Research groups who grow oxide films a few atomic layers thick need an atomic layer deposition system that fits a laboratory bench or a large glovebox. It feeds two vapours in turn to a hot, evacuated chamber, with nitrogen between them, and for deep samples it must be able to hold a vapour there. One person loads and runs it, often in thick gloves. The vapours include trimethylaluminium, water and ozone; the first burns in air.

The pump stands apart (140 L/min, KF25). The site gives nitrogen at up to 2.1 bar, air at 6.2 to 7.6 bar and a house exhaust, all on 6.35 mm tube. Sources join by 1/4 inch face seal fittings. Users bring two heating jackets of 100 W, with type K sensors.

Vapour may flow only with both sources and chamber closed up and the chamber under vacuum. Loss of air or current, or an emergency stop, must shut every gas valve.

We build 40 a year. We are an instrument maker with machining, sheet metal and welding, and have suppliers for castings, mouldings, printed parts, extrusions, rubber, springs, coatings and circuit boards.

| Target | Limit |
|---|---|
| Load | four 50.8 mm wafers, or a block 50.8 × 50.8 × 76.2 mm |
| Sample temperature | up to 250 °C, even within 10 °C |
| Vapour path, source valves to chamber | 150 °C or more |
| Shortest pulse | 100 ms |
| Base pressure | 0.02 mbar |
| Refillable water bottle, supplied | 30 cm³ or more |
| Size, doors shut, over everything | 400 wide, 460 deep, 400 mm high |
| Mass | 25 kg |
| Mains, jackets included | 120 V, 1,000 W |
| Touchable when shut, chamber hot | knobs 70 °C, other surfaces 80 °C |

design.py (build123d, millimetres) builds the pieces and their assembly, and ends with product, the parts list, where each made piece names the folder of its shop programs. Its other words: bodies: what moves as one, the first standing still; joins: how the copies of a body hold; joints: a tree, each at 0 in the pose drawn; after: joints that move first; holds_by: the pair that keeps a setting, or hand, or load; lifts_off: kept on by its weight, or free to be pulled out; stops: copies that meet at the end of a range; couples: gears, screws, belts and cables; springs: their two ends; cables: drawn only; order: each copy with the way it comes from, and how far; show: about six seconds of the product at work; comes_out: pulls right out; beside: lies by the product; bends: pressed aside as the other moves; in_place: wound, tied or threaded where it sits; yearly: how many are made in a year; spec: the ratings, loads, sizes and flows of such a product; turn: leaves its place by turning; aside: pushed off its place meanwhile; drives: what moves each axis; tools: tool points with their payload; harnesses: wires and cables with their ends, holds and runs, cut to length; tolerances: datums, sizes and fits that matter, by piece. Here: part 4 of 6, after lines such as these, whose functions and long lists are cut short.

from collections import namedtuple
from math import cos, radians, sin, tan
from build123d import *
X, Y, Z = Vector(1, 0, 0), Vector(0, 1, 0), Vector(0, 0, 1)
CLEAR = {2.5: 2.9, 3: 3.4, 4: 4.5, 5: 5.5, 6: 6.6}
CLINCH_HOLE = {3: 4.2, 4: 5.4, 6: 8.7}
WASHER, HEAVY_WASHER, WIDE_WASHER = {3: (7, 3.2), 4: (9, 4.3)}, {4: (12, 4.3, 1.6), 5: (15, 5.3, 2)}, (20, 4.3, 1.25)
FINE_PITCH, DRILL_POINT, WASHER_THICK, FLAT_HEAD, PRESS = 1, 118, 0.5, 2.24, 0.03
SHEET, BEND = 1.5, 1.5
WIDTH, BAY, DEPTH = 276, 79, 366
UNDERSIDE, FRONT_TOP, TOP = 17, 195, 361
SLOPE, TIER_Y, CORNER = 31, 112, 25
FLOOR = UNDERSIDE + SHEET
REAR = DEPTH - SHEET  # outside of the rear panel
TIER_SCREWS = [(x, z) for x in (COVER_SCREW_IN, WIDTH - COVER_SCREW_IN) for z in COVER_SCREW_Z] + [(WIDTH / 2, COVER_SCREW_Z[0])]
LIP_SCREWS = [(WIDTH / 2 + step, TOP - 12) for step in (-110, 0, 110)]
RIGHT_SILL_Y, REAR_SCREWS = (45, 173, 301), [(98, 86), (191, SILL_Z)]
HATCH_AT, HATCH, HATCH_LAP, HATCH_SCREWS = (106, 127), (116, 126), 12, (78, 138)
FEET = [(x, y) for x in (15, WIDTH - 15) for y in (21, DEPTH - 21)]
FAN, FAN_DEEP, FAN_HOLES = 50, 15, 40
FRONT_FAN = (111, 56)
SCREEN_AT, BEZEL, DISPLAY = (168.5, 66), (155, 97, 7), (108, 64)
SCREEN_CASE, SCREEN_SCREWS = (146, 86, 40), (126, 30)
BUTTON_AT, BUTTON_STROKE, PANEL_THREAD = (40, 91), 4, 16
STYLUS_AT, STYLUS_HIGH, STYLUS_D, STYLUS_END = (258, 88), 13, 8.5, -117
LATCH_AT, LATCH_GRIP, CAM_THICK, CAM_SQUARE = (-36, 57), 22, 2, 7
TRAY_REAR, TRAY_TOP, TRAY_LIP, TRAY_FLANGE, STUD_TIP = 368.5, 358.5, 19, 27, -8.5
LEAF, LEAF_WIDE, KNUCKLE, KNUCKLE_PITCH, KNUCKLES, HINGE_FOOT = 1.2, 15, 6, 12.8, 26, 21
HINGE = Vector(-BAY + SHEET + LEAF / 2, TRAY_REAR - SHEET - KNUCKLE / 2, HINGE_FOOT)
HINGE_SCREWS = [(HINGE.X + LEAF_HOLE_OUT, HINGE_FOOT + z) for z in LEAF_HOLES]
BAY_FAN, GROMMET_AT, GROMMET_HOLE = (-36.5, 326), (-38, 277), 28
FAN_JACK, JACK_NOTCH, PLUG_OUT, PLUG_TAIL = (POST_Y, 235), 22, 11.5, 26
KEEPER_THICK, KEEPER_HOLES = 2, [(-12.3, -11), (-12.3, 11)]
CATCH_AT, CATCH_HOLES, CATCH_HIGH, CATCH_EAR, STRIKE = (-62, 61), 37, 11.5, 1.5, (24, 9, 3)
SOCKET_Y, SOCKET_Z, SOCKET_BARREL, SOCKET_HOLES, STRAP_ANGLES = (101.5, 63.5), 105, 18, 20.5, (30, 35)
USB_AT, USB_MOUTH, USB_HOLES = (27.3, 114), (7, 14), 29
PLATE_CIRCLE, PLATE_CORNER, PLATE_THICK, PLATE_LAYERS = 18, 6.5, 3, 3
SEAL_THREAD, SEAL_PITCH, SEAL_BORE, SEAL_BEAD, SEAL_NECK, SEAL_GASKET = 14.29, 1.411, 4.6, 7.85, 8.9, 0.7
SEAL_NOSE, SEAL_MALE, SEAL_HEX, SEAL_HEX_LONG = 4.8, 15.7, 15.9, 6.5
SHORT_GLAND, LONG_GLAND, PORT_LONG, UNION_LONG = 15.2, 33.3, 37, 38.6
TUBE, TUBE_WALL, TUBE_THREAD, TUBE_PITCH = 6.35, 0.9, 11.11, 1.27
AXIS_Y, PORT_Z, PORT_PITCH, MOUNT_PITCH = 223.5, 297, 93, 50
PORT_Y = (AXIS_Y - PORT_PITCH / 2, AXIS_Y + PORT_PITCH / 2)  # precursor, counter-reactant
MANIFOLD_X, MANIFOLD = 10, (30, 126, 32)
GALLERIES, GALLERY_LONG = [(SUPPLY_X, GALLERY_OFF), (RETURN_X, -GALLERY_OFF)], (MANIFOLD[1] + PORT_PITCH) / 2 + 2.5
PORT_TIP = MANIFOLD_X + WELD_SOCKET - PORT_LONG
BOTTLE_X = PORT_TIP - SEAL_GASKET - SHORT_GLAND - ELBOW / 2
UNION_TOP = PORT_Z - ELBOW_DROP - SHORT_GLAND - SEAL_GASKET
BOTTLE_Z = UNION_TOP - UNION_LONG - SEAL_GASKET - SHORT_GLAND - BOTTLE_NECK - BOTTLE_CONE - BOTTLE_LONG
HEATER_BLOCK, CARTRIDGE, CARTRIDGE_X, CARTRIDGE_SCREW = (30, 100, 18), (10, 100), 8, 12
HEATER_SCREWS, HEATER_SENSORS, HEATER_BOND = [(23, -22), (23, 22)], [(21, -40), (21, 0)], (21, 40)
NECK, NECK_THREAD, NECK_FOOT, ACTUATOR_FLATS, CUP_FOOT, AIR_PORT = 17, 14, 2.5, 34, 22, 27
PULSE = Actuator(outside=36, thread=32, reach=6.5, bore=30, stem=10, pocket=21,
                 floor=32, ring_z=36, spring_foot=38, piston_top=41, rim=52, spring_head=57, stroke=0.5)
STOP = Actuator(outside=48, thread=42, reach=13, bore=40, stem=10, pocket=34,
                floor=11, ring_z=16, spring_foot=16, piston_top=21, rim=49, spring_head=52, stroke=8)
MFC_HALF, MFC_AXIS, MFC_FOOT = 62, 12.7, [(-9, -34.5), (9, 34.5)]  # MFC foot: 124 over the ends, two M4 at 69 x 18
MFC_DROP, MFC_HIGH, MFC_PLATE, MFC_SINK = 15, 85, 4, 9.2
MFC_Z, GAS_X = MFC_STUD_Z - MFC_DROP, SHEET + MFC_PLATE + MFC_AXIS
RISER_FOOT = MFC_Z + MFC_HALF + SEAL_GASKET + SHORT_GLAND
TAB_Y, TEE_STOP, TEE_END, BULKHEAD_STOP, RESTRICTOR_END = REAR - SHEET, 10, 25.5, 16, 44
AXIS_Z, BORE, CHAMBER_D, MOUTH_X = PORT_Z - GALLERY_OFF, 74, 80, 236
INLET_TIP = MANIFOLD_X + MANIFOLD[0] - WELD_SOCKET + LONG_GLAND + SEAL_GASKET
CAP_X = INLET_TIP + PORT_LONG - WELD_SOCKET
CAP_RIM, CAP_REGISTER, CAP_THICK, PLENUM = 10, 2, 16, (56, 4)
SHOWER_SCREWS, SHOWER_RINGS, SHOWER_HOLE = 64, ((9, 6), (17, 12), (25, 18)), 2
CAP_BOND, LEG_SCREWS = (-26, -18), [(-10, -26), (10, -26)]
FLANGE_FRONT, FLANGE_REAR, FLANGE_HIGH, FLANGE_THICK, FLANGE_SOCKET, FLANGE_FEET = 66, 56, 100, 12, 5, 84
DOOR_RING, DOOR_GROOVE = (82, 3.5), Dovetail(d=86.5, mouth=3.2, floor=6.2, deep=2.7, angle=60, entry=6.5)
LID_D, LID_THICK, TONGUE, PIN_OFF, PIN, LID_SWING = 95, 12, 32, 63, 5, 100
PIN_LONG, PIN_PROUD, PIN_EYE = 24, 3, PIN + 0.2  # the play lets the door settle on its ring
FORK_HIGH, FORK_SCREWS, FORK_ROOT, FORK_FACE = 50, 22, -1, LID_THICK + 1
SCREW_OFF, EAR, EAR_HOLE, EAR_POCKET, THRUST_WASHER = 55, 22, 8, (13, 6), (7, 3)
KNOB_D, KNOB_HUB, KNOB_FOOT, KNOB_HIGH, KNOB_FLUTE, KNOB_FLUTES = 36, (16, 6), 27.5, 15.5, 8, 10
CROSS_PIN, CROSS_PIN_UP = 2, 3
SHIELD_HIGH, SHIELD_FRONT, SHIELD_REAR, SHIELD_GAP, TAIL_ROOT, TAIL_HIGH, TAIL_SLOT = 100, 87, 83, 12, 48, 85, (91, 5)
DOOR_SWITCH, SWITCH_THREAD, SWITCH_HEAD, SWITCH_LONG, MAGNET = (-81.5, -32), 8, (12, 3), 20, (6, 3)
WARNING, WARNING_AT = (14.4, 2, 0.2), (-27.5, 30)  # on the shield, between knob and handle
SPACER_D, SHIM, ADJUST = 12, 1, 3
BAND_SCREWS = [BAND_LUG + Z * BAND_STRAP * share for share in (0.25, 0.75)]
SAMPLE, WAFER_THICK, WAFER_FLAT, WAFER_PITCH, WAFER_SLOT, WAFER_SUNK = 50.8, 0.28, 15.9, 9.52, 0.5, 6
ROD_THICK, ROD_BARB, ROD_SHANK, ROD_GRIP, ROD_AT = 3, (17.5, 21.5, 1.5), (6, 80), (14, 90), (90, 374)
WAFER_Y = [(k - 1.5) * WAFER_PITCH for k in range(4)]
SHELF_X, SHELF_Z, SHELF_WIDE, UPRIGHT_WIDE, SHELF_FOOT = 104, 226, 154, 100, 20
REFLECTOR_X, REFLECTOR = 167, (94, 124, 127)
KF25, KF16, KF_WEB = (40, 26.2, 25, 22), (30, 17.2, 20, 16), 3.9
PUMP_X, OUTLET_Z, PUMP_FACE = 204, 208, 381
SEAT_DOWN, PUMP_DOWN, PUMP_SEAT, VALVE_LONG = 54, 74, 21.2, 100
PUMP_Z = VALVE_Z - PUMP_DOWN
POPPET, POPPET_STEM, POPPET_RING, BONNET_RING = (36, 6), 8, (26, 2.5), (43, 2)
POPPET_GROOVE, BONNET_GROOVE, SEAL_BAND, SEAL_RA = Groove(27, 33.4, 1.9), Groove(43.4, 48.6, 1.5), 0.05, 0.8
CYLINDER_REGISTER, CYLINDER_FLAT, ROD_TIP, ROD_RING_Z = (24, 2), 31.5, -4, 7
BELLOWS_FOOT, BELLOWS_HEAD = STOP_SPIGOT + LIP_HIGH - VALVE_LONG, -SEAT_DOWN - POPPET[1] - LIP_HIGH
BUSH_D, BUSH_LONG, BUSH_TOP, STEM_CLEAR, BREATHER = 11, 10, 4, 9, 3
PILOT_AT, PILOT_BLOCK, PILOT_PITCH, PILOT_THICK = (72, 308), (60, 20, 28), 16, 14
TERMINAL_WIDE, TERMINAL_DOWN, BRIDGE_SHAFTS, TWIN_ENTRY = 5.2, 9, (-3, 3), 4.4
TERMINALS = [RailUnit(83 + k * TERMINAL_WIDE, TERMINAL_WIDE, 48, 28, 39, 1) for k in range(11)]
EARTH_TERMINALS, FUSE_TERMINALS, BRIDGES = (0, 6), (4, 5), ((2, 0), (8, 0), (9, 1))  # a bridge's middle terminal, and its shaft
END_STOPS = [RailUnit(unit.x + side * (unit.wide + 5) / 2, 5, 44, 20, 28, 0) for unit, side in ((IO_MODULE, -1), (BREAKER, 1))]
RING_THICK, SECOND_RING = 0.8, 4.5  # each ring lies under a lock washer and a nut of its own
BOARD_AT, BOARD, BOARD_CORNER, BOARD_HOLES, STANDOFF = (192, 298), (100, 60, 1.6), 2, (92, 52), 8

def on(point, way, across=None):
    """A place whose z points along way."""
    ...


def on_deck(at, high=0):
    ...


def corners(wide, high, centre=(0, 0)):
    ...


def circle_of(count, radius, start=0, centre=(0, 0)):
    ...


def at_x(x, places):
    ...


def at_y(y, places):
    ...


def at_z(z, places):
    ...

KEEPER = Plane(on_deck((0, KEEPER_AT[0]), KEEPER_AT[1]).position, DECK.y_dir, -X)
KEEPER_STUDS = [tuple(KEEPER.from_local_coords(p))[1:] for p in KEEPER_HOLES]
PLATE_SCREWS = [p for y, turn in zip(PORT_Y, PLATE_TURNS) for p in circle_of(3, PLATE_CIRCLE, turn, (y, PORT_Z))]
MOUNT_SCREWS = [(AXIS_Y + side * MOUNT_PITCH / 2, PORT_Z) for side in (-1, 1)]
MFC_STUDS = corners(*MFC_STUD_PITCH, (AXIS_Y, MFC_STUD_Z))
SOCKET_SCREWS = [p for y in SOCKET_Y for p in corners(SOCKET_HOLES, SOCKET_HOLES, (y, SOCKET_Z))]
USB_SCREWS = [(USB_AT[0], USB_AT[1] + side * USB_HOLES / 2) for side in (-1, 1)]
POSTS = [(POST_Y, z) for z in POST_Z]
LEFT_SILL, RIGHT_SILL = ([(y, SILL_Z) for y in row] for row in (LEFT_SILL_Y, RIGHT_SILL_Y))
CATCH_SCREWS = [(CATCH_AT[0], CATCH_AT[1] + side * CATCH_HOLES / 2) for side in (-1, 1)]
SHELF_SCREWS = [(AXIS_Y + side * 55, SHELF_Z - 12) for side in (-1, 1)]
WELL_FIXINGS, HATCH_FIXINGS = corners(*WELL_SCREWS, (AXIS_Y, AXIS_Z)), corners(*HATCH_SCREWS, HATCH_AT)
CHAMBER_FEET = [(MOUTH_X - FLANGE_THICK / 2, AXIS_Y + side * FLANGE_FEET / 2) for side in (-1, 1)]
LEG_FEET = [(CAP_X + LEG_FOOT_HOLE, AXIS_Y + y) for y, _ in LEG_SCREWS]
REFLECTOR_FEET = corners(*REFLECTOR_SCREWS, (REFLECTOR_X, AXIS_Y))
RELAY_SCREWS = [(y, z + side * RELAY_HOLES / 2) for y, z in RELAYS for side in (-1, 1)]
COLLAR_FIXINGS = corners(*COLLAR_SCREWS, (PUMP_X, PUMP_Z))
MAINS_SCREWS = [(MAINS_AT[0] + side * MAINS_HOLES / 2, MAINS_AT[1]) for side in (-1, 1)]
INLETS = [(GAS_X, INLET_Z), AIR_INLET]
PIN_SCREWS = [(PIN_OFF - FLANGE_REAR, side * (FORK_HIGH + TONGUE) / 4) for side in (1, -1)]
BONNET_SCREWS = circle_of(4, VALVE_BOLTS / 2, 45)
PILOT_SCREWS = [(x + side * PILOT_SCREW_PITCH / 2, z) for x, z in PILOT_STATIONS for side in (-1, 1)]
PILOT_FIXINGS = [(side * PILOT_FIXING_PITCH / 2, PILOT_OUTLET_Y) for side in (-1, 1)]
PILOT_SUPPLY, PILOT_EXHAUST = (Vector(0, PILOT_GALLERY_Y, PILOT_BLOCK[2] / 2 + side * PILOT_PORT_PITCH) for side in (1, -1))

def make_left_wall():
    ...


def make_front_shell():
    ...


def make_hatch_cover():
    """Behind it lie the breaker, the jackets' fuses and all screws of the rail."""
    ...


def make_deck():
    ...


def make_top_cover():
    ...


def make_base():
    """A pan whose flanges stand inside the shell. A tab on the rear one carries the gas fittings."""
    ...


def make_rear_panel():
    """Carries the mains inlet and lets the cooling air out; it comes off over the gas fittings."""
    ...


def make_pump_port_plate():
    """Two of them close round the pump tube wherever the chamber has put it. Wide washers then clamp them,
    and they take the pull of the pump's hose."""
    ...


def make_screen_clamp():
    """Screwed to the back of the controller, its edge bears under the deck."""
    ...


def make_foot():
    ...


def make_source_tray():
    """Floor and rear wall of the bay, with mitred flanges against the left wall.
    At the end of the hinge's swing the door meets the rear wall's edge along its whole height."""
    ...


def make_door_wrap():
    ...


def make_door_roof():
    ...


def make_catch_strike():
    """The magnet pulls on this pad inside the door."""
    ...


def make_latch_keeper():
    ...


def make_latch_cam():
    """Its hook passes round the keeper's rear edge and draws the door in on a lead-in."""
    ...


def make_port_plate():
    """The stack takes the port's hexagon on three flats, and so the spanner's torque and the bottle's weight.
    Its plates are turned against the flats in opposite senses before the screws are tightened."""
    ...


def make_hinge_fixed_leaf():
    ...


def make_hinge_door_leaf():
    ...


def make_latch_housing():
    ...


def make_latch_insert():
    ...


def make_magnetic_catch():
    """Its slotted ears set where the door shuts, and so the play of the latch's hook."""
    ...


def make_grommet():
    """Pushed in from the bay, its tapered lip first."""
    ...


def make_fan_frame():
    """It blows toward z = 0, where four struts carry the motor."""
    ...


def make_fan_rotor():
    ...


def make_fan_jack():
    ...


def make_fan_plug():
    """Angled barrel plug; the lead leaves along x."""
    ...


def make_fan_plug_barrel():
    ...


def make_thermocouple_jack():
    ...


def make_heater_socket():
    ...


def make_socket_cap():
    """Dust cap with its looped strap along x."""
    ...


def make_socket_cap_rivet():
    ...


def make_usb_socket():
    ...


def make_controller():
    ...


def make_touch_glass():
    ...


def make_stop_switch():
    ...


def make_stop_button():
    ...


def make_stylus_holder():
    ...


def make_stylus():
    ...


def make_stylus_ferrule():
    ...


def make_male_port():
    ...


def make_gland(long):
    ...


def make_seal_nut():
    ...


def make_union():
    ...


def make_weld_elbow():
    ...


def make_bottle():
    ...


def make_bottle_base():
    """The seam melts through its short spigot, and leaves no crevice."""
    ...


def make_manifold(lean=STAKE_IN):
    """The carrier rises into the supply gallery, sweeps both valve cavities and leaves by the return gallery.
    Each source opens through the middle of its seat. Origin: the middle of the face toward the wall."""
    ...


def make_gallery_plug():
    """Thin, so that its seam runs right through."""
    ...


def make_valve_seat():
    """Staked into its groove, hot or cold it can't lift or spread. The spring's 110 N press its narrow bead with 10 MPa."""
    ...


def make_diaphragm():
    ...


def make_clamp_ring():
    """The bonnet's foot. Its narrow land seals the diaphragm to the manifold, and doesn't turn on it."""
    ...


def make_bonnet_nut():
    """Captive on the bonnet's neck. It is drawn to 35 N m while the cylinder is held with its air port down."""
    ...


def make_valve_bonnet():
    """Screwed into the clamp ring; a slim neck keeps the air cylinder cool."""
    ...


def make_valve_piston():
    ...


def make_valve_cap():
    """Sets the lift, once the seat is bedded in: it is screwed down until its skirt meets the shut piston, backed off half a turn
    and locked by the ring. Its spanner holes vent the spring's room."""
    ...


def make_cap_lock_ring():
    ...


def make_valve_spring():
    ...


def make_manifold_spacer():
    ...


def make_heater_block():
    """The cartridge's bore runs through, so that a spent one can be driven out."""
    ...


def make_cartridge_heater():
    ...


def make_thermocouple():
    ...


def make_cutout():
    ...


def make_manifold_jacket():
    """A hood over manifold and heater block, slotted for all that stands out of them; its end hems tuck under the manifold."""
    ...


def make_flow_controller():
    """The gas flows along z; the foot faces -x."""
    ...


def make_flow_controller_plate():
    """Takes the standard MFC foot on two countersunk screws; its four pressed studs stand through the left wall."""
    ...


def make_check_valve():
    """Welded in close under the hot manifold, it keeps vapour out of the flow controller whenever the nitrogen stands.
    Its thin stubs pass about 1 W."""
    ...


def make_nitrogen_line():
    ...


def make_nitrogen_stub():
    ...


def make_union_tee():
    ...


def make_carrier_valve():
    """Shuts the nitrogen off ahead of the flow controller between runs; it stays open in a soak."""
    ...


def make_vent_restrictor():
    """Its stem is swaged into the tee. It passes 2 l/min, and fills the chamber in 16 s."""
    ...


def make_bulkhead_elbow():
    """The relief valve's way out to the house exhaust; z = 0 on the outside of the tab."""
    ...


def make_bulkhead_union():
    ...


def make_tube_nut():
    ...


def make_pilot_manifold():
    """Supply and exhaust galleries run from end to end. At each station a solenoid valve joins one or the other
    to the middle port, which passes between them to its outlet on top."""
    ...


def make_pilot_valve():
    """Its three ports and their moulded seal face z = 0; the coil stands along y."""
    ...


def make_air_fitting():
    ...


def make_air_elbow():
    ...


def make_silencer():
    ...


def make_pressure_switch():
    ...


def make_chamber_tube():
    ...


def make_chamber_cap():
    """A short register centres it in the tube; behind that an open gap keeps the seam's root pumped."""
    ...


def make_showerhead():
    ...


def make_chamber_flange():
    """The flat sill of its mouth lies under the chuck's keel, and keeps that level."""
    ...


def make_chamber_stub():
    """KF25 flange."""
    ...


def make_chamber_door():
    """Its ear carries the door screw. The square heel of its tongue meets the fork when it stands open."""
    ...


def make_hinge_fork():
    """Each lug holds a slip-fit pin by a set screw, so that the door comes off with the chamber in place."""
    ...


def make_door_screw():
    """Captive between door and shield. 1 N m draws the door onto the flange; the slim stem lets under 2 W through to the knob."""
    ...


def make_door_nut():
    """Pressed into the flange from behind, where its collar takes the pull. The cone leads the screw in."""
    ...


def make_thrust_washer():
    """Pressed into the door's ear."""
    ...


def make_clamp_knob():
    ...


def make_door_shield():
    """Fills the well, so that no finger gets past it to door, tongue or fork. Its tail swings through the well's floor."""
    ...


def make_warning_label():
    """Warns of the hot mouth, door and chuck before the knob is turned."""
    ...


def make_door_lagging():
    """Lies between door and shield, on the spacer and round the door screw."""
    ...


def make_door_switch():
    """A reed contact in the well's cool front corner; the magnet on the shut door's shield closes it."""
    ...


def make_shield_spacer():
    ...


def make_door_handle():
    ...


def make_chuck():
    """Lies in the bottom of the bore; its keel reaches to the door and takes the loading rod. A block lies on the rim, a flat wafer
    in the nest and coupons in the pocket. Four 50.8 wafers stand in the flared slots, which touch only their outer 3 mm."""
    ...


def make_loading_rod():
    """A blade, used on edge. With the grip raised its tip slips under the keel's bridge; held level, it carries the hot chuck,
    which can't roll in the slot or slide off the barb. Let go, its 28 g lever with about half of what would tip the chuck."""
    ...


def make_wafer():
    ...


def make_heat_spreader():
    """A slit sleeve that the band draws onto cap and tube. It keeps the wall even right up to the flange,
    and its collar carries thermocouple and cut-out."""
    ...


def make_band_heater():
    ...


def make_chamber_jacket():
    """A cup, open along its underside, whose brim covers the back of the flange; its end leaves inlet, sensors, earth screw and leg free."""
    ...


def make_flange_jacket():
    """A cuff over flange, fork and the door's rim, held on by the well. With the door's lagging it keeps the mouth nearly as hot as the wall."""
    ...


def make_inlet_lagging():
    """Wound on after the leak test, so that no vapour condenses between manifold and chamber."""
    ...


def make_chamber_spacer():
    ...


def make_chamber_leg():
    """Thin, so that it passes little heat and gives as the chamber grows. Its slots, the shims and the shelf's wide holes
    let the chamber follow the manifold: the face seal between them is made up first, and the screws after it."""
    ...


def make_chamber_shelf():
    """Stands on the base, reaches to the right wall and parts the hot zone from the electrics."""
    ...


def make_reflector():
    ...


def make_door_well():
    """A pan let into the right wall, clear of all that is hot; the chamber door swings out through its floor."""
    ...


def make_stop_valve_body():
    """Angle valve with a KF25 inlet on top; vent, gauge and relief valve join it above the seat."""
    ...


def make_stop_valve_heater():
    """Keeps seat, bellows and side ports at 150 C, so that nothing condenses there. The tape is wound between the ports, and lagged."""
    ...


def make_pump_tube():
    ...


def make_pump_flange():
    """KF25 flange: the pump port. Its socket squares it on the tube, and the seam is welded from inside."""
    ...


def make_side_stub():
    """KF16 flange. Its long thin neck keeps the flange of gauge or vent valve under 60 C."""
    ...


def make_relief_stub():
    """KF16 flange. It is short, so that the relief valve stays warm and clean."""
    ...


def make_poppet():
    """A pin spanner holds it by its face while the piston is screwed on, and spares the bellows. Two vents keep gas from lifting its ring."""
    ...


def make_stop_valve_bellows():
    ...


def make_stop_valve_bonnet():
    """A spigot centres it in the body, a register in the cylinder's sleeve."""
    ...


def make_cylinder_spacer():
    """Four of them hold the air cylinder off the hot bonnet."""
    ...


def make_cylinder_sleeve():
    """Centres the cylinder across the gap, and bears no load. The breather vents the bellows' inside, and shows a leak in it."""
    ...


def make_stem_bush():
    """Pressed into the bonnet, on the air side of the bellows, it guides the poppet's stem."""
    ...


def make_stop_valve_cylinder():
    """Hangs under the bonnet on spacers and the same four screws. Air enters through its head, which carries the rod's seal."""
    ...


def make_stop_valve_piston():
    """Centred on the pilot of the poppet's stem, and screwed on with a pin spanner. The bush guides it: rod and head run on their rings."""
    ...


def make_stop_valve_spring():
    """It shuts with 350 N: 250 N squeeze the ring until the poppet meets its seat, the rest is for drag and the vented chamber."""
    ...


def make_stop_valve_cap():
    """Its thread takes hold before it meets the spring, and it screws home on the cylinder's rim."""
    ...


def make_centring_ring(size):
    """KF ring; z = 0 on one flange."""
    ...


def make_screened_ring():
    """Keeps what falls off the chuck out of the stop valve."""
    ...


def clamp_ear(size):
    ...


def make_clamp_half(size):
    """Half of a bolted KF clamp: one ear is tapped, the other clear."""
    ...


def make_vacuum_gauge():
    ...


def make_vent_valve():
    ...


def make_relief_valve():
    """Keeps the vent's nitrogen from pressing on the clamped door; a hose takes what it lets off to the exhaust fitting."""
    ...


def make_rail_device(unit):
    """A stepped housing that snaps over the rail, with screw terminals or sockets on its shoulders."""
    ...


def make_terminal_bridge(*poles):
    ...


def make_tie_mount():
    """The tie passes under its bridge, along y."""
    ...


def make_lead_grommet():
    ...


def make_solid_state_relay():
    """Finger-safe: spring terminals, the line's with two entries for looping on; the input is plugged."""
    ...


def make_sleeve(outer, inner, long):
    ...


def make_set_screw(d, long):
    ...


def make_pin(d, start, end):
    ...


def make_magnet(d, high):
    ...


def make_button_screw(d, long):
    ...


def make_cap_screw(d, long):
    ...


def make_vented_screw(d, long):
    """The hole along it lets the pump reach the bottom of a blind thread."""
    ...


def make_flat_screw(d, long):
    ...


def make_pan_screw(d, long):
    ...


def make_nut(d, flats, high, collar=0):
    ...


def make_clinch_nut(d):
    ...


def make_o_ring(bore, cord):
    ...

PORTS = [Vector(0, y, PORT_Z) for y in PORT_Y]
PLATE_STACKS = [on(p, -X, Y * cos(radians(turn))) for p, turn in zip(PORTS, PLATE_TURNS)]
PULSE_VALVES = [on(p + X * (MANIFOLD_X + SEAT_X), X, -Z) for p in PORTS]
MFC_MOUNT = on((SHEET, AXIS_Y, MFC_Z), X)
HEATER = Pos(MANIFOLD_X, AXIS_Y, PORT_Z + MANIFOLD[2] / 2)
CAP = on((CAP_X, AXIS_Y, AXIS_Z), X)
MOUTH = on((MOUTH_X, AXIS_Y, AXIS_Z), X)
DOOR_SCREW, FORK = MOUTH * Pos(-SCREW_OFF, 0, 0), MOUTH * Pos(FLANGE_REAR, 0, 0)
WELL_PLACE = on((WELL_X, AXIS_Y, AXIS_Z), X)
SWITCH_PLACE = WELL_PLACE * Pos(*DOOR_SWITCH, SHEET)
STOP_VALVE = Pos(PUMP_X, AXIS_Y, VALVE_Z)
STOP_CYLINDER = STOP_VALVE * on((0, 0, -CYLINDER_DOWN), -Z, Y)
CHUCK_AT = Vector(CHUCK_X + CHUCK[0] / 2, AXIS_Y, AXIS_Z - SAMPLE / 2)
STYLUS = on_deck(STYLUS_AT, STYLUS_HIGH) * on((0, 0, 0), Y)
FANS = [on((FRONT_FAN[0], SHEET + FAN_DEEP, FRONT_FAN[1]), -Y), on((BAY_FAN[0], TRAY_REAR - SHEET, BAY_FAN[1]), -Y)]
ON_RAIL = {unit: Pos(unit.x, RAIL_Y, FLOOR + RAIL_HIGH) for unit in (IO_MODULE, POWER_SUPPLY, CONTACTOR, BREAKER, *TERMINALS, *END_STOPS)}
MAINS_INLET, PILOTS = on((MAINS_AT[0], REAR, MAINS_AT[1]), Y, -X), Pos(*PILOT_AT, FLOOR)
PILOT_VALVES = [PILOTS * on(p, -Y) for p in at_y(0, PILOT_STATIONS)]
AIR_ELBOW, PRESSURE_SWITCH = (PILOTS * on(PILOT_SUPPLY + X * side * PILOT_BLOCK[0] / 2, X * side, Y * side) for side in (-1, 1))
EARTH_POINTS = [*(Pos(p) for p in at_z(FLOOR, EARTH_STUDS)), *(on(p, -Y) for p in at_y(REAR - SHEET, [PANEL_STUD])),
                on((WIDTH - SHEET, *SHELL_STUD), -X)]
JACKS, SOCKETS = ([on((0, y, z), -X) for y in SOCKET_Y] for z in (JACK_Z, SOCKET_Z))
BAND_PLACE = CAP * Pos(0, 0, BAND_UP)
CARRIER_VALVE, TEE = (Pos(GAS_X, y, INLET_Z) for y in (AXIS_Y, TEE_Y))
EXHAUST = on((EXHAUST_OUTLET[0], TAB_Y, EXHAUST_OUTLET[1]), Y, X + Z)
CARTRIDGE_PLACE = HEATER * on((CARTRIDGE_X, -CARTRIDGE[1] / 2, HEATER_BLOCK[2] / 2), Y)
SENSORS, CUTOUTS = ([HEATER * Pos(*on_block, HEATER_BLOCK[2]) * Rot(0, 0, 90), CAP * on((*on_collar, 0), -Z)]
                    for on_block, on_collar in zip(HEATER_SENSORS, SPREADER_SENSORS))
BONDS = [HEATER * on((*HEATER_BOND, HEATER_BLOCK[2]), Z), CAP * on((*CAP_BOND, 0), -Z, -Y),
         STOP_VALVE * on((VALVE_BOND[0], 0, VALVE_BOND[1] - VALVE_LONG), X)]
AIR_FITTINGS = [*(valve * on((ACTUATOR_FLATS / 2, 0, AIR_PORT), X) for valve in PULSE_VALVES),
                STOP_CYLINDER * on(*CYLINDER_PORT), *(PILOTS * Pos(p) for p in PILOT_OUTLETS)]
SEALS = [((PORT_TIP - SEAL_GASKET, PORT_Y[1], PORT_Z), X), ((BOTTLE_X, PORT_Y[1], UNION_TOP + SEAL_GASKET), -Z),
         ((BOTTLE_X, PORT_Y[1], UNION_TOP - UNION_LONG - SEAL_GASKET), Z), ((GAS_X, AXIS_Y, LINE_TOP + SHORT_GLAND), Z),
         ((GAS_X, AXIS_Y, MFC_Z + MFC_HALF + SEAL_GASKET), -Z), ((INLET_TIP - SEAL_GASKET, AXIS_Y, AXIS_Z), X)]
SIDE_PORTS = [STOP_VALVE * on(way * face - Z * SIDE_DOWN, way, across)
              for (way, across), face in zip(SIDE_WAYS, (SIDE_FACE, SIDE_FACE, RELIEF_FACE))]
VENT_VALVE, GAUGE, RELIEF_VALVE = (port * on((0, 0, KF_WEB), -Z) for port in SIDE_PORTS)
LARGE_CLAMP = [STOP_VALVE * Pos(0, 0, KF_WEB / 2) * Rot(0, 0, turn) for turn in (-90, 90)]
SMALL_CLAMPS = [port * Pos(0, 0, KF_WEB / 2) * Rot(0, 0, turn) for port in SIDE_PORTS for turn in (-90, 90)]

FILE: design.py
if __name__ == "__main__":
    m3x5, m3x6, m3x8, m3x22 = (make_button_screw(3, long) for long in (5, 6, 8, 22))
    m4x6, m4x8, m4x16 = (make_button_screw(4, long) for long in (6, 8, 16))
    cap_m4x16, cap_m4x20, cap_m4x25, cap_m4x30 = (make_cap_screw(4, long) for long in (16, 20, 25, 30))
    vented_m3x6, cap_m3x20, cap_m5x25 = make_vented_screw(3, 6), make_cap_screw(3, 20), make_cap_screw(5, 25)
    pan_m2_5x6, pan_m4x14, flat_m4x10 = make_pan_screw(2.5, 6), make_pan_screw(4, 14), make_flat_screw(4, 10)
    clinch_m3, clinch_m4, clinch_m6 = (make_clinch_nut(d) for d in (3, 4, 6))
    lock_m3, lock_m4, nut_m4, thin_m6 = make_nut(3, 5.5, 2.4, 1.6), make_nut(4, 7, 3.2, 1.8), make_nut(4, 7, 3.2), make_nut(6, 10, 3)
    panel_nut, bulkhead_nut, thin_m8 = make_nut(PANEL_THREAD, 19, 4), make_nut(TUBE_THREAD, SEAL_HEX, 4), make_nut(8, 13, 4)
    stud_m4x8, stud_m4x10, stud_m4x12 = (make_pin(4, 0, long) for long in (8, 10, 12))
    set_m3x4, set_m4x16, standoff = make_set_screw(3, 4), make_set_screw(4, 16), make_sleeve(CLINCH_HOLE[3], 3, STANDOFF)
    foot, fan_frame, fan_rotor, screen_clamp = make_foot(), make_fan_frame(), make_fan_rotor(), make_screen_clamp()
    port_plate, pump_port_plate, wide_washer = make_port_plate(), make_pump_port_plate(), make_sleeve(*WIDE_WASHER)
    jack, socket, socket_cap, cap_rivet = make_thermocouple_jack(), make_heater_socket(), make_socket_cap(), make_socket_cap_rivet()
    male_port, short_gland, long_gland = make_male_port(), make_gland(SHORT_GLAND), make_gland(LONG_GLAND)
    seal_nut, gasket, plug, spacer = make_seal_nut(), make_sleeve(11.9, 5.6, SEAL_GASKET), make_gallery_plug(), make_manifold_spacer()
    seat, diaphragm, bonnet, piston = make_valve_seat(), make_diaphragm(), make_valve_bonnet(), make_valve_piston()
    valve_cap, lock_ring, spring, air_fitting = make_valve_cap(), make_cap_lock_ring(), make_valve_spring(), make_air_fitting()
    clamp_ring, bonnet_nut, nitrogen_stub, hinge_pin = make_clamp_ring(), make_bonnet_nut(), make_nitrogen_stub(), make_pin(PIN, 0, PIN_LONG)
    shim, (heavy_m4, heavy_m5) = make_sleeve(16, CLEAR[5], SHIM), (make_sleeve(*HEAVY_WASHER[d]) for d in (4, 5))
    piston_ring, stem_ring, pilot_valve, silencer = make_o_ring(26.5, 2), make_o_ring(7.5, 1.5), make_pilot_valve(), make_silencer()
    thermocouple, cutout, bulkhead, tube_nut = make_thermocouple(), make_cutout(), make_bulkhead_union(), make_tube_nut()
    wafer, chamber_spacer, side_stub, cylinder_spacer = make_wafer(), make_chamber_spacer(), make_side_stub(), make_cylinder_spacer()
    small_ring, small_half, large_half = make_centring_ring(KF16), make_clamp_half(KF16), make_clamp_half(KF25)
    terminal, end_stop, relay = make_rail_device(TERMINALS[0]), make_rail_device(END_STOPS[0]), make_solid_state_relay()
    tie_mount, lead_grommet, fuse_terminal = make_tie_mount(), make_lead_grommet(), make_rail_device(TERMINALS[FUSE_TERMINALS[0]])
    bridges = [ON_RAIL[TERMINALS[k]] * Pos(0, BRIDGE_SHAFTS[shaft], TERMINALS[k].high) for k, shaft in BRIDGES]
    skip_bridge, (washer_m3, washer_m4) = make_terminal_bridge(-1, 1), (make_sleeve(*WASHER[d], WASHER_THICK) for d in (3, 4))
    earth_rings = [*EARTH_POINTS, *(EARTH_POINTS[k] * Pos(0, 0, SECOND_RING) for k in (1, 2, 0))]
    caps = [on((0, y, SOCKET_Z), -X, -Z) * Rot(0, 0, turn) for y, turn in zip(SOCKET_Y, STRAP_ANGLES)]
    fan_nuts = [*(on(p, Y) for p in at_y(SHEET + FAN_DEEP, corners(FAN_HOLES, FAN_HOLES, FRONT_FAN))),
                *(on(p, -Y) for p in at_y(TRAY_REAR - SHEET - FAN_DEEP, corners(FAN_HOLES, FAN_HOLES, BAY_FAN)))]

    assembly = Compound(children=[
        # Cabinet
        Pos() * make_base(),  # Base-1
        Pos() * make_left_wall(),  # Left wall-1
        Pos() * make_front_shell(),  # Front shell-1
        Pos() * make_deck(),  # Deck-1
        Pos() * make_top_cover(),  # Top cover-1
        Pos() * make_rear_panel(),  # Rear panel-1
        *[Pos(p) * foot for p in at_z(0, FEET)],  # Levelling foot
        *[Pos(p) * thin_m6 for p in at_z(UNDERSIDE - 3, FEET)],  # Foot lock nut
        *[Pos(p) * clinch_m6 for p in at_z(FLOOR, FEET)],  # Foot clinch nut
        *[on(p, X) * clinch_m4 for p in at_x(2 * SHEET, LEFT_SILL)],  # Base nut
        *[on(p, -X) * clinch_m4 for p in at_x(WIDTH - 2 * SHEET, RIGHT_SILL)],  # Base nut
        *[on(p, -Y) * clinch_m4 for p in at_y(REAR - 2 * SHEET, REAR_SCREWS)],  # Base nut
        *[on(p, X) * clinch_m4 for p in at_x(2 * SHEET, POSTS)],  # Rear flange nut
        *[on(p, -X) * clinch_m4 for p in at_x(WIDTH - 2 * SHEET, POSTS)],  # Rear flange nut
        *[on(p, -Y) * clinch_m3 for p in at_y(REAR - SHEET, LIP_SCREWS + MAINS_SCREWS)],  # Rear panel nut
        *[on(p, Y) * clinch_m3 for p in at_y(TIER_Y + 2 * SHEET, TIER_SCREWS)],  # Cover nut
        *[on(p, -Y) * m3x6 for p in at_y(TIER_Y, TIER_SCREWS)],  # Cover screw
        *[on(p, Y) * m3x6 for p in at_y(DEPTH + WASHER_THICK, LIP_SCREWS)],  # Cover screw
        *[on(p, Y) * washer_m3 for p in at_y(DEPTH, LIP_SCREWS)],  # Cover lock washer
        *[on(p, X) * m4x8 for p in at_x(WIDTH, RIGHT_SILL + SHELF_SCREWS + POSTS)],  # Side screw
        *[on(p, Y) * m4x8 for p in at_y(REAR, REAR_SCREWS)],  # Rear screw
        on((WIDTH, *HATCH_AT), X) * make_hatch_cover(),  # Hatch cover-1
        *[on(p, -X) * clinch_m3 for p in at_x(WIDTH - SHEET, HATCH_FIXINGS)],  # Hatch nut
        *[on(p, X) * washer_m3 for p in at_x(WIDTH + SHEET, HATCH_FIXINGS)],  # Hatch lock washer
        *[on(p, X) * m3x6 for p in at_x(WIDTH + SHEET + WASHER_THICK, HATCH_FIXINGS)],  # Hatch screw
        *[place * fan_frame for place in FANS],  # Fan frame
        *[place * fan_rotor for place in FANS],  # Fan rotor
        *[on(p, -Y) * m3x22 for p in at_y(0, corners(FAN_HOLES, FAN_HOLES, FRONT_FAN))],  # Grille screw
        *[on(p, Y) * m3x22 for p in at_y(TRAY_REAR, corners(FAN_HOLES, FAN_HOLES, BAY_FAN))],  # Fan screw
        *[place * washer_m3 for place in fan_nuts],  # Fan washer
        *[place * Pos(0, 0, WASHER_THICK) * lock_m3 for place in fan_nuts],  # Fan nut

        # Deck
        on_deck(SCREEN_AT) * make_controller(),  # Touchscreen controller-1
        on_deck(SCREEN_AT) * make_touch_glass(),  # Touch glass-1
        *[on_deck(SCREEN_AT, -SCREEN_CASE[2]) * Rot(0, 0, a) * Pos(SCREEN_SCREWS[0] / 2, 0) * screen_clamp for a in (0, 180)],  # Screen clamp
        *[on_deck(SCREEN_AT) * on(p, -Z) * m3x6 for p in at_z(-SCREEN_CASE[2] - SHEET, corners(*SCREEN_SCREWS))],  # Screen screw
        on_deck(BUTTON_AT) * make_stop_switch(),  # Emergency stop switch-1
        on_deck(BUTTON_AT) * make_stop_button(),  # Emergency stop button-1
        *[on_deck(at, -SHEET - 4) * panel_nut for at in (BUTTON_AT, LATCH_AT)],  # Panel nut
        on_deck(STYLUS_AT) * make_stylus_holder(),  # Stylus holder-1
        STYLUS * make_stylus(),  # Stylus-1
        STYLUS * make_stylus_ferrule(),  # Stylus ferrule-1

        # On the left wall
        *[place * Pos(0, 0, k * PLATE_THICK) * port_plate for place in PLATE_STACKS for k in range(PLATE_LAYERS)],  # Port plate
        *[on(p, -X) * pan_m4x14 for p in at_x(-PLATE_LAYERS * PLATE_THICK, PLATE_SCREWS)],  # Port plate screw
        *[on(p, X) * clinch_m4 for p in at_x(SHEET, PLATE_SCREWS)],  # Wall nut
        KEEPER.location * make_latch_keeper(),  # Latch keeper-1
        *[on(p, -X) * stud_m4x10 for p in at_x(SHEET, KEEPER_STUDS)],  # Keeper stud
        *[on(p, -X) * lock_m4 for p in at_x(-KEEPER_THICK, KEEPER_STUDS)],  # Keeper nut
        *[place * jack for place in JACKS],  # Thermocouple jack
        *[place * socket for place in SOCKETS],  # Heater socket
        *[place * socket_cap for place in caps],  # Socket cap
        *[place * cap_rivet for place in caps],  # Socket cap rivet
        on((SHEET, *USB_AT), -X) * make_usb_socket(),  # USB socket-1
        *[on(p, -X) * pan_m2_5x6 for p in at_x(0, SOCKET_SCREWS + USB_SCREWS)],  # Socket screw
        on((0, *FAN_JACK), -X) * make_fan_jack(),  # Fan jack-1
        on((SHEET, *FAN_JACK), X) * thin_m8,  # Fan jack nut-1
        on((0, *FAN_JACK), -X, -Z) * make_fan_plug(),  # Fan plug-1
        on((0, *FAN_JACK), -X) * make_fan_plug_barrel(),  # Fan plug barrel-1

        # Source bay and its door
        Pos() * make_source_tray(),  # Source tray-1
        *[on(p, -X) * set_m4x16 for p in at_x(STUD_TIP, LEFT_SILL + POSTS)],  # Tray stud
        *[on(p, -X) * lock_m4 for p in at_x(-SHEET, LEFT_SILL + POSTS)],  # Tray nut
        on((GROMMET_AT[0], TRAY_REAR, GROMMET_AT[1]), Y) * make_grommet(),  # Grommet-1
        Pos(*CATCH_AT, FLOOR) * make_magnetic_catch(),  # Magnetic catch-1
        *[Pos(p) * m3x5 for p in at_z(FLOOR + CATCH_EAR, CATCH_SCREWS)],  # Catch screw
        *[on(p, -Z) * clinch_m3 for p in at_z(UNDERSIDE, CATCH_SCREWS)],  # Catch nut
        on(HINGE, Z) * make_hinge_fixed_leaf(),  # Hinge fixed leaf-1
        on(HINGE, Z, -Y) * make_hinge_door_leaf(),  # Hinge door leaf-1
        *[on(p, Y) * m3x5 for p in at_y(TRAY_REAR, HINGE_SCREWS)],  # Hinge screw
        *[on(p, -Y) * clinch_m3 for p in at_y(TRAY_REAR - SHEET - LEAF, HINGE_SCREWS)],  # Hinge nut
        Pos() * make_door_wrap(),  # Door wrap-1
        Pos() * make_door_roof(),  # Door roof-1
        on((SHEET - BAY, CATCH_AT[1], FLOOR + CATCH_HIGH / 2), X) * make_catch_strike(),  # Catch strike-1
        on_deck(LATCH_AT) * make_latch_housing(),  # Latch housing-1
        on_deck(LATCH_AT) * make_sleeve(23, PANEL_THREAD, 1),  # Latch gasket-1
        on_deck(LATCH_AT) * make_latch_insert(),  # Latch insert-1
        on_deck(LATCH_AT, -LATCH_GRIP - CAM_THICK) * make_latch_cam(),  # Latch cam-1
        on_deck(LATCH_AT, -LATCH_GRIP - CAM_THICK - 1) * make_sleeve(12, 4.3, 1),  # Cam washer-1
        on_deck(LATCH_AT, -LATCH_GRIP - CAM_THICK - 1 - WASHER_THICK) * washer_m4,  # Cam lock washer-1
        on_deck(LATCH_AT, -LATCH_GRIP - CAM_THICK - 1 - WASHER_THICK) * Rot(180, 0, 0) * m4x8,  # Cam screw-1

        # Face seals and the counter-reactant bottle
        *[on(*seal) * short_gland for seal in SEALS[:-1]],  # Short gland
        on(*SEALS[-1]) * long_gland,  # Long gland-1
        *[on(*seal) * Rot(0, 0, 120) * seal_nut for seal in SEALS],  # Face seal nut
        *[on(*seal) * gasket for seal in SEALS],  # Face seal gasket
        Pos(BOTTLE_X, PORT_Y[1], PORT_Z) * make_weld_elbow(),  # Weld elbow-1
        Pos(BOTTLE_X, PORT_Y[1], UNION_TOP) * make_union(),  # Face seal union-1
        Pos(BOTTLE_X, PORT_Y[1], BOTTLE_Z) * make_bottle(),  # Bottle-1
        Pos(BOTTLE_X, PORT_Y[1], BOTTLE_Z) * make_bottle_base(),  # Bottle base-1

        # Manifold and pulse valves
        Pos(MANIFOLD_X, AXIS_Y, PORT_Z) * make_manifold(),  # Manifold-1
        *[on(p + X * PORT_TIP, -X, Z) * male_port for p in PORTS],  # Male port
        *[on((MANIFOLD_X + x, AXIS_Y + MANIFOLD[1] / 2, PORT_Z + z), Y) * plug for x, z in GALLERIES],  # Gallery plug
        *[on(p, X) * spacer for p in at_x(SHEET, MOUNT_SCREWS)],  # Manifold spacer
        *[on(p, -X) * m4x16 for p in at_x(0, MOUNT_SCREWS)],  # Manifold screw
        *[valve * seat for valve in PULSE_VALVES],  # Valve seat
        *[valve * diaphragm for valve in PULSE_VALVES],  # Diaphragm
        *[valve * clamp_ring for valve in PULSE_VALVES],  # Clamp ring
        *[valve * bonnet_nut for valve in PULSE_VALVES],  # Bonnet nut
        *[valve * bonnet for valve in PULSE_VALVES],  # Valve bonnet
        *[valve * piston for valve in PULSE_VALVES],  # Valve piston
        *[valve * Pos(0, 0, PULSE.ring_z) * piston_ring for valve in PULSE_VALVES],  # Piston O-ring
        *[valve * Pos(0, 0, AIR_PORT) * stem_ring for valve in PULSE_VALVES],  # Stem O-ring
        *[valve * Pos(0, 0, PULSE.spring_foot) * spring for valve in PULSE_VALVES],  # Valve spring
        *[valve * valve_cap for valve in PULSE_VALVES],  # Valve cap
        *[valve * Pos(0, 0, PULSE.rim) * lock_ring for valve in PULSE_VALVES],  # Cap lock ring
        *[place * air_fitting for place in AIR_FITTINGS],  # Air fitting
        HEATER * make_heater_block(),  # Heater block-1
        CARTRIDGE_PLACE * make_cartridge_heater(),  # Cartridge heater-1
        HEATER * Pos(CARTRIDGE_X, CARTRIDGE_SCREW, (HEATER_BLOCK[2] + CARTRIDGE[0]) / 2 + 5) * make_set_screw(3, 5),  # Cartridge set screw-1
        *[HEATER * Pos(p) * cap_m4x25 for p in at_z(HEATER_BLOCK[2], HEATER_SCREWS)],  # Heater block screw
        SENSORS[0] * thermocouple,  # Thermocouple-1
        CUTOUTS[0] * cutout,  # Manifold cutout-1
        Pos(MANIFOLD_X, AXIS_Y, PORT_Z) * make_manifold_jacket(),  # Manifold jacket-1

        # Nitrogen and air
        Pos(GAS_X, AXIS_Y, MFC_Z) * make_flow_controller(),  # Mass flow controller-1
        MFC_MOUNT * make_flow_controller_plate(),  # Flow controller plate-1
        *[MFC_MOUNT * on(p, -Z) * flat_m4x10 for p in at_z((MFC_SINK - 4 * FLAT_HEAD) / 2, MFC_FOOT)],  # Flow controller screw
        *[on(p, -X) * stud_m4x12 for p in at_x(SHEET + MFC_PLATE, MFC_STUDS)],  # Flow controller stud
        *[on(p, -X) * lock_m4 for p in at_x(0, MFC_STUDS)],  # Flow controller nut
        Pos(GAS_X, AXIS_Y, RISER_FOOT) * make_check_valve(),  # Check valve-1
        CARRIER_VALVE * Pos(0, 0, TEE_STOP) * make_nitrogen_line(),  # Nitrogen line-1
        CARRIER_VALVE * make_carrier_valve(),  # Carrier valve-1
        TEE * make_union_tee(),  # Union tee-1
        TEE * make_vent_restrictor(),  # Vent restrictor-1
        *[place * on(Y * TEE_STOP, Y) * nitrogen_stub for place in (CARRIER_VALVE, TEE)],  # Nitrogen stub
        *[on(p, Y) * bulkhead for p in at_y(TAB_Y, INLETS)],  # Bulkhead union
        *[on(p, -Y) * bulkhead_nut for p in at_y(TAB_Y - SHEET, INLETS)],  # Bulkhead nut
        *[on(p, -Y) * tube_nut for p in at_y(TAB_Y - BULKHEAD_STOP - 2, INLETS)],  # Tube nut
        EXHAUST * make_bulkhead_elbow(),  # Bulkhead elbow-1
        EXHAUST * bulkhead_nut,  # Bulkhead nut-3
        EXHAUST * Pos(0, 0, 4.5) * tube_nut,  # Tube nut-3
        PILOTS * make_pilot_manifold(),  # Pilot manifold-1
        *[PILOTS * on(p, -Z) * m4x8 for p in at_z(-SHEET, PILOT_FIXINGS)],  # Pilot manifold screw
        *[place * pilot_valve for place in PILOT_VALVES],  # Pilot valve
        *[PILOTS * on(p, -Y) * cap_m3x20 for p in at_y(-PILOT_THICK, PILOT_SCREWS)],  # Pilot valve screw
        *[PILOTS * on(PILOT_EXHAUST + out * PILOT_BLOCK[0] / 2, out) * silencer for out in (-X, X)],  # Silencer
        AIR_ELBOW * make_air_elbow(),  # Air elbow-1
        PRESSURE_SWITCH * make_pressure_switch(),  # Pressure switch-1

        # Chamber
        Pos() * make_chamber_shelf(),  # Chamber shelf-1
        *[on(p, -X) * clinch_m4 for p in at_x(SHELF_X, RELAY_SCREWS) + at_x(WIDTH - 2 * SHEET, SHELF_SCREWS)],  # Shelf nut
        CAP * make_chamber_cap(),  # Chamber cap-1
        CAP * Pos(0, 0, CAP_RIM) * make_chamber_tube(),  # Chamber tube-1
        MOUTH * make_chamber_flange(),  # Chamber flange-1
        on((PUMP_X, AXIS_Y, OUTLET_Z), -Z) * make_chamber_stub(),  # Chamber stub-1
        on((INLET_TIP, AXIS_Y, AXIS_Z), -X) * male_port,  # Male port-3
        CAP * Pos(0, 0, CAP_THICK) * make_showerhead(),  # Showerhead-1
        *[CAP * Pos(p) * vented_m3x6 for p in at_z(CAP_THICK + SHEET, circle_of(2, SHOWER_SCREWS / 2))],  # Vented screw
        CAP * make_heat_spreader(),  # Heat spreader-1
        BAND_PLACE * make_band_heater(),  # Band heater-1
        *[BAND_PLACE * on(p, X) * cap_m4x16 for p in BAND_SCREWS],  # Band screw
        CAP * make_chamber_jacket(),  # Chamber jacket-1
        MOUTH * make_flange_jacket(),  # Flange jacket-1
        CAP * make_inlet_lagging(),  # Inlet lagging-1
        SENSORS[1] * thermocouple,  # Thermocouple-2
        CUTOUTS[1] * cutout,  # Chamber cutout-1
        *[place * Pos(0, 0, RING_THICK) * washer_m4 for place in BONDS],  # Bond lock washer
        *[place * Pos(0, 0, RING_THICK + WASHER_THICK) * m4x6 for place in BONDS],  # Bond screw
        Pos(CAP_X, AXIS_Y, SHELF_Z) * make_chamber_leg(),  # Chamber leg-1
        *[Pos(p) * clinch_m4 for p in at_z(SHELF_Z + SHEET, LEG_FEET)],  # Leg nut
        *[CAP * on(p, -Z) * m4x6 for p in at_z(-SHEET, LEG_SCREWS)],  # Leg screw
        *[on(p, -Z) * heavy_m4 for p in at_z(SHELF_Z - SHEET, LEG_FEET)],  # Leg washer

        *[on(p, -Z) * m4x8 for p in at_z(SHELF_Z - SHEET - HEAVY_WASHER[4][2], LEG_FEET)],  # Leg foot screw
        *[Pos(p) * shim for p in at_z(SHELF_Z, CHAMBER_FEET)],  # Chamber shim
        *[Pos(p) * chamber_spacer for p in at_z(SHELF_Z + SHIM, CHAMBER_FEET)],  # Chamber spacer
        *[on(p, -Z) * heavy_m5 for p in at_z(SHELF_Z - SHEET, CHAMBER_FEET)],  # Chamber washer
        *[on(p, -Z) * cap_m5x25 for p in at_z(SHELF_Z - SHEET - HEAVY_WASHER[5][2], CHAMBER_FEET)],  # Chamber screw
        Pos(REFLECTOR_X, AXIS_Y, SHELF_Z) * make_reflector(),  # Reflector-1
        *[on(p, -Z) * clinch_m3 for p in at_z(SHELF_Z - SHEET, REFLECTOR_FEET)],  # Reflector nut
        *[Pos(p) * m3x6 for p in at_z(SHELF_Z + SHEET, REFLECTOR_FEET)],  # Reflector screw
        Pos(CHUCK_AT) * make_chuck(),  # Chuck-1
        *[on(CHUCK_AT + (0, y, SAMPLE / 2 - WAFER_SUNK), -Y) * wafer for y in WAFER_Y],  # Wafer
        Pos(*ROD_AT) * make_loading_rod(),  # Loading rod-1

        # Chamber door
        MOUTH * Pos(0, 0, -DOOR_GROOVE.deep / 2) * make_o_ring(*DOOR_RING),  # Door O-ring-1
        MOUTH * make_chamber_door(),  # Chamber door-1
        FORK * make_hinge_fork(),  # Hinge fork-1
        *[MOUTH * on((2 * PIN_OFF - FLANGE_REAR, side * FORK_SCREWS / 2, -FLANGE_THICK / 2), X) * cap_m4x20 for side in (-1, 1)],  # Fork screw
        *[MOUTH * on((PIN_OFF, side * (FORK_HIGH / 2 + PIN_PROUD), LID_THICK / 2), -Y * side) * hinge_pin for side in (1, -1)],  # Hinge pin
        *[FORK * Pos(p) * set_m3x4 for p in at_z((LID_THICK + PIN) / 2 + 4, PIN_SCREWS)],  # Hinge set screw
        DOOR_SCREW * make_door_nut(),  # Door nut-1
        DOOR_SCREW * Pos(0, 0, LID_THICK - EAR_POCKET[1]) * make_thrust_washer(),  # Thrust washer-1
        DOOR_SCREW * make_door_screw(),  # Door screw-1
        DOOR_SCREW * Pos(0, 0, KNOB_FOOT) * make_clamp_knob(),  # Clamp knob-1
        DOOR_SCREW * on((-KNOB_HUB[0] / 2, 0, KNOB_FOOT + CROSS_PIN_UP), X) * make_sleeve(CROSS_PIN, CROSS_PIN - 0.8, KNOB_HUB[0]),  # Knob pin-1
        MOUTH * Pos(0, 0, 35) * make_pin(4, -30, 0),  # Handle stud-1
        MOUTH * Pos(0, 0, LID_THICK) * make_shield_spacer(),  # Shield spacer-1
        MOUTH * Pos(0, 0, LID_THICK) * make_door_lagging(),  # Door lagging-1
        MOUTH * Pos(0, 0, LID_THICK + SHIELD_GAP) * make_door_shield(),  # Door shield-1
        MOUTH * Pos(0, 0, LID_THICK + SHIELD_GAP + SHEET) * make_door_handle(),  # Door handle-1
        MOUTH * on((*DOOR_SWITCH, LID_THICK + SHIELD_GAP), -Z) * make_magnet(*MAGNET),  # Door magnet-1
        MOUTH * Pos(*WARNING_AT, LID_THICK + SHIELD_GAP + SHEET) * Rot(0, 0, 90) * make_warning_label(),  # Warning label-1
        WELL_PLACE * make_door_well(),  # Door well-1
        SWITCH_PLACE * make_door_switch(),  # Door switch-1
        WELL_PLACE * on((*DOOR_SWITCH, 0), -Z, Y) * thin_m8,  # Door switch nut-1
        *[on(p, -X) * clinch_m3 for p in at_x(WIDTH - SHEET, WELL_FIXINGS)],  # Well nut
        *[on(p, X) * m3x6 for p in at_x(WIDTH + SHEET, WELL_FIXINGS)],  # Well screw

        # Pump line
        STOP_VALVE * make_stop_valve_body(),  # Stop valve body-1
        STOP_VALVE * make_stop_valve_heater(),  # Stop valve heater-1
        STOP_VALVE * on((0, PUMP_SEAT, -PUMP_DOWN), Y) * make_pump_tube(),  # Pump tube-1
        on((PUMP_X, PUMP_FACE, PUMP_Z), Y) * make_pump_flange(),  # Pump flange-1
        *[port * side_stub for port in SIDE_PORTS[:2]],  # Side stub
        SIDE_PORTS[2] * make_relief_stub(),  # Relief stub-1
        STOP_VALVE * Pos(0, 0, -SEAT_DOWN) * make_poppet(),  # Poppet-1
        STOP_VALVE * Pos(0, 0, -SEAT_DOWN - POPPET_GROOVE.deep / 2) * make_o_ring(*POPPET_RING),  # Poppet O-ring-1
        STOP_VALVE * Pos(0, 0, BELLOWS_FOOT) * make_stop_valve_bellows(),  # Stop valve bellows-1
        STOP_VALVE * Pos(0, 0, -VALVE_LONG) * make_stop_valve_bonnet(),  # Stop valve bonnet-1
        STOP_VALVE * Pos(0, 0, BUSH_TOP - VALVE_LONG) * make_stem_bush(),  # Stem bush-1
        STOP_VALVE * Pos(0, 0, -VALVE_LONG - BONNET_GROOVE.deep / 2) * make_o_ring(*BONNET_RING),  # Bonnet O-ring-1
        *[STOP_CYLINDER * on(p, -Z) * cylinder_spacer for p in at_z(0, BONNET_SCREWS)],  # Cylinder spacer
        STOP_CYLINDER * make_cylinder_sleeve(),  # Cylinder sleeve-1
        STOP_CYLINDER * make_stop_valve_cylinder(),  # Stop valve cylinder-1
        STOP_CYLINDER * Pos(0, 0, ROD_RING_Z) * make_o_ring(9.5, 1.5),  # Rod O-ring-1
        STOP_CYLINDER * make_stop_valve_piston(),  # Stop valve piston-1
        STOP_CYLINDER * Pos(0, 0, STOP.ring_z) * make_o_ring(36.5, 2),  # Stop piston O-ring-1
        STOP_CYLINDER * Pos(0, 0, STOP.spring_foot) * make_stop_valve_spring(),  # Stop valve spring-1
        STOP_CYLINDER * make_stop_valve_cap(),  # Stop valve cap-1
        *[STOP_CYLINDER * Pos(p) * cap_m4x30 for p in at_z(STOP.floor, BONNET_SCREWS)],  # Bonnet screw
        STOP_VALVE * make_screened_ring(),  # KF25 ring-1
        STOP_VALVE * Pos(0, 0, KF_WEB / 2) * make_o_ring(28, 5),  # KF25 O-ring-1
        *[place * large_half for place in LARGE_CLAMP],  # KF25 clamp half
        *[port * small_ring for port in SIDE_PORTS],  # KF16 ring
        *[port * Pos(0, 0, KF_WEB / 2) * make_o_ring(18, 5) for port in SIDE_PORTS],  # KF16 O-ring
        *[place * small_half for place in SMALL_CLAMPS],  # KF16 clamp half
        *[place * on((clamp_ear(KF16), 8, 0), Y) * cap_m4x16 for place in SMALL_CLAMPS],  # Clamp screw
        *[place * on((clamp_ear(KF25), 8, 0), Y) * cap_m4x16 for place in LARGE_CLAMP],  # Clamp screw
        GAUGE * make_vacuum_gauge(),  # Vacuum gauge-1
        VENT_VALVE * make_vent_valve(),  # Vent valve-1
        RELIEF_VALVE * make_relief_valve(),  # Relief valve-1
        *[on((PUMP_X, REAR, PUMP_Z), Y, X * side) * pump_port_plate for side in (-1, 1)],  # Pump port plate
        *[on(p, -Y) * clinch_m4 for p in at_y(REAR - SHEET, COLLAR_FIXINGS)],  # Pump port nut
        *[on(p, Y) * wide_washer for p in at_y(DEPTH, COLLAR_FIXINGS)],  # Pump port washer
        *[on(p, Y) * washer_m4 for p in at_y(DEPTH + WIDE_WASHER[2], COLLAR_FIXINGS)],  # Pump port lock washer
        *[on(p, Y) * m4x8 for p in at_y(DEPTH + WIDE_WASHER[2] + WASHER_THICK, COLLAR_FIXINGS)],  # Pump port screw
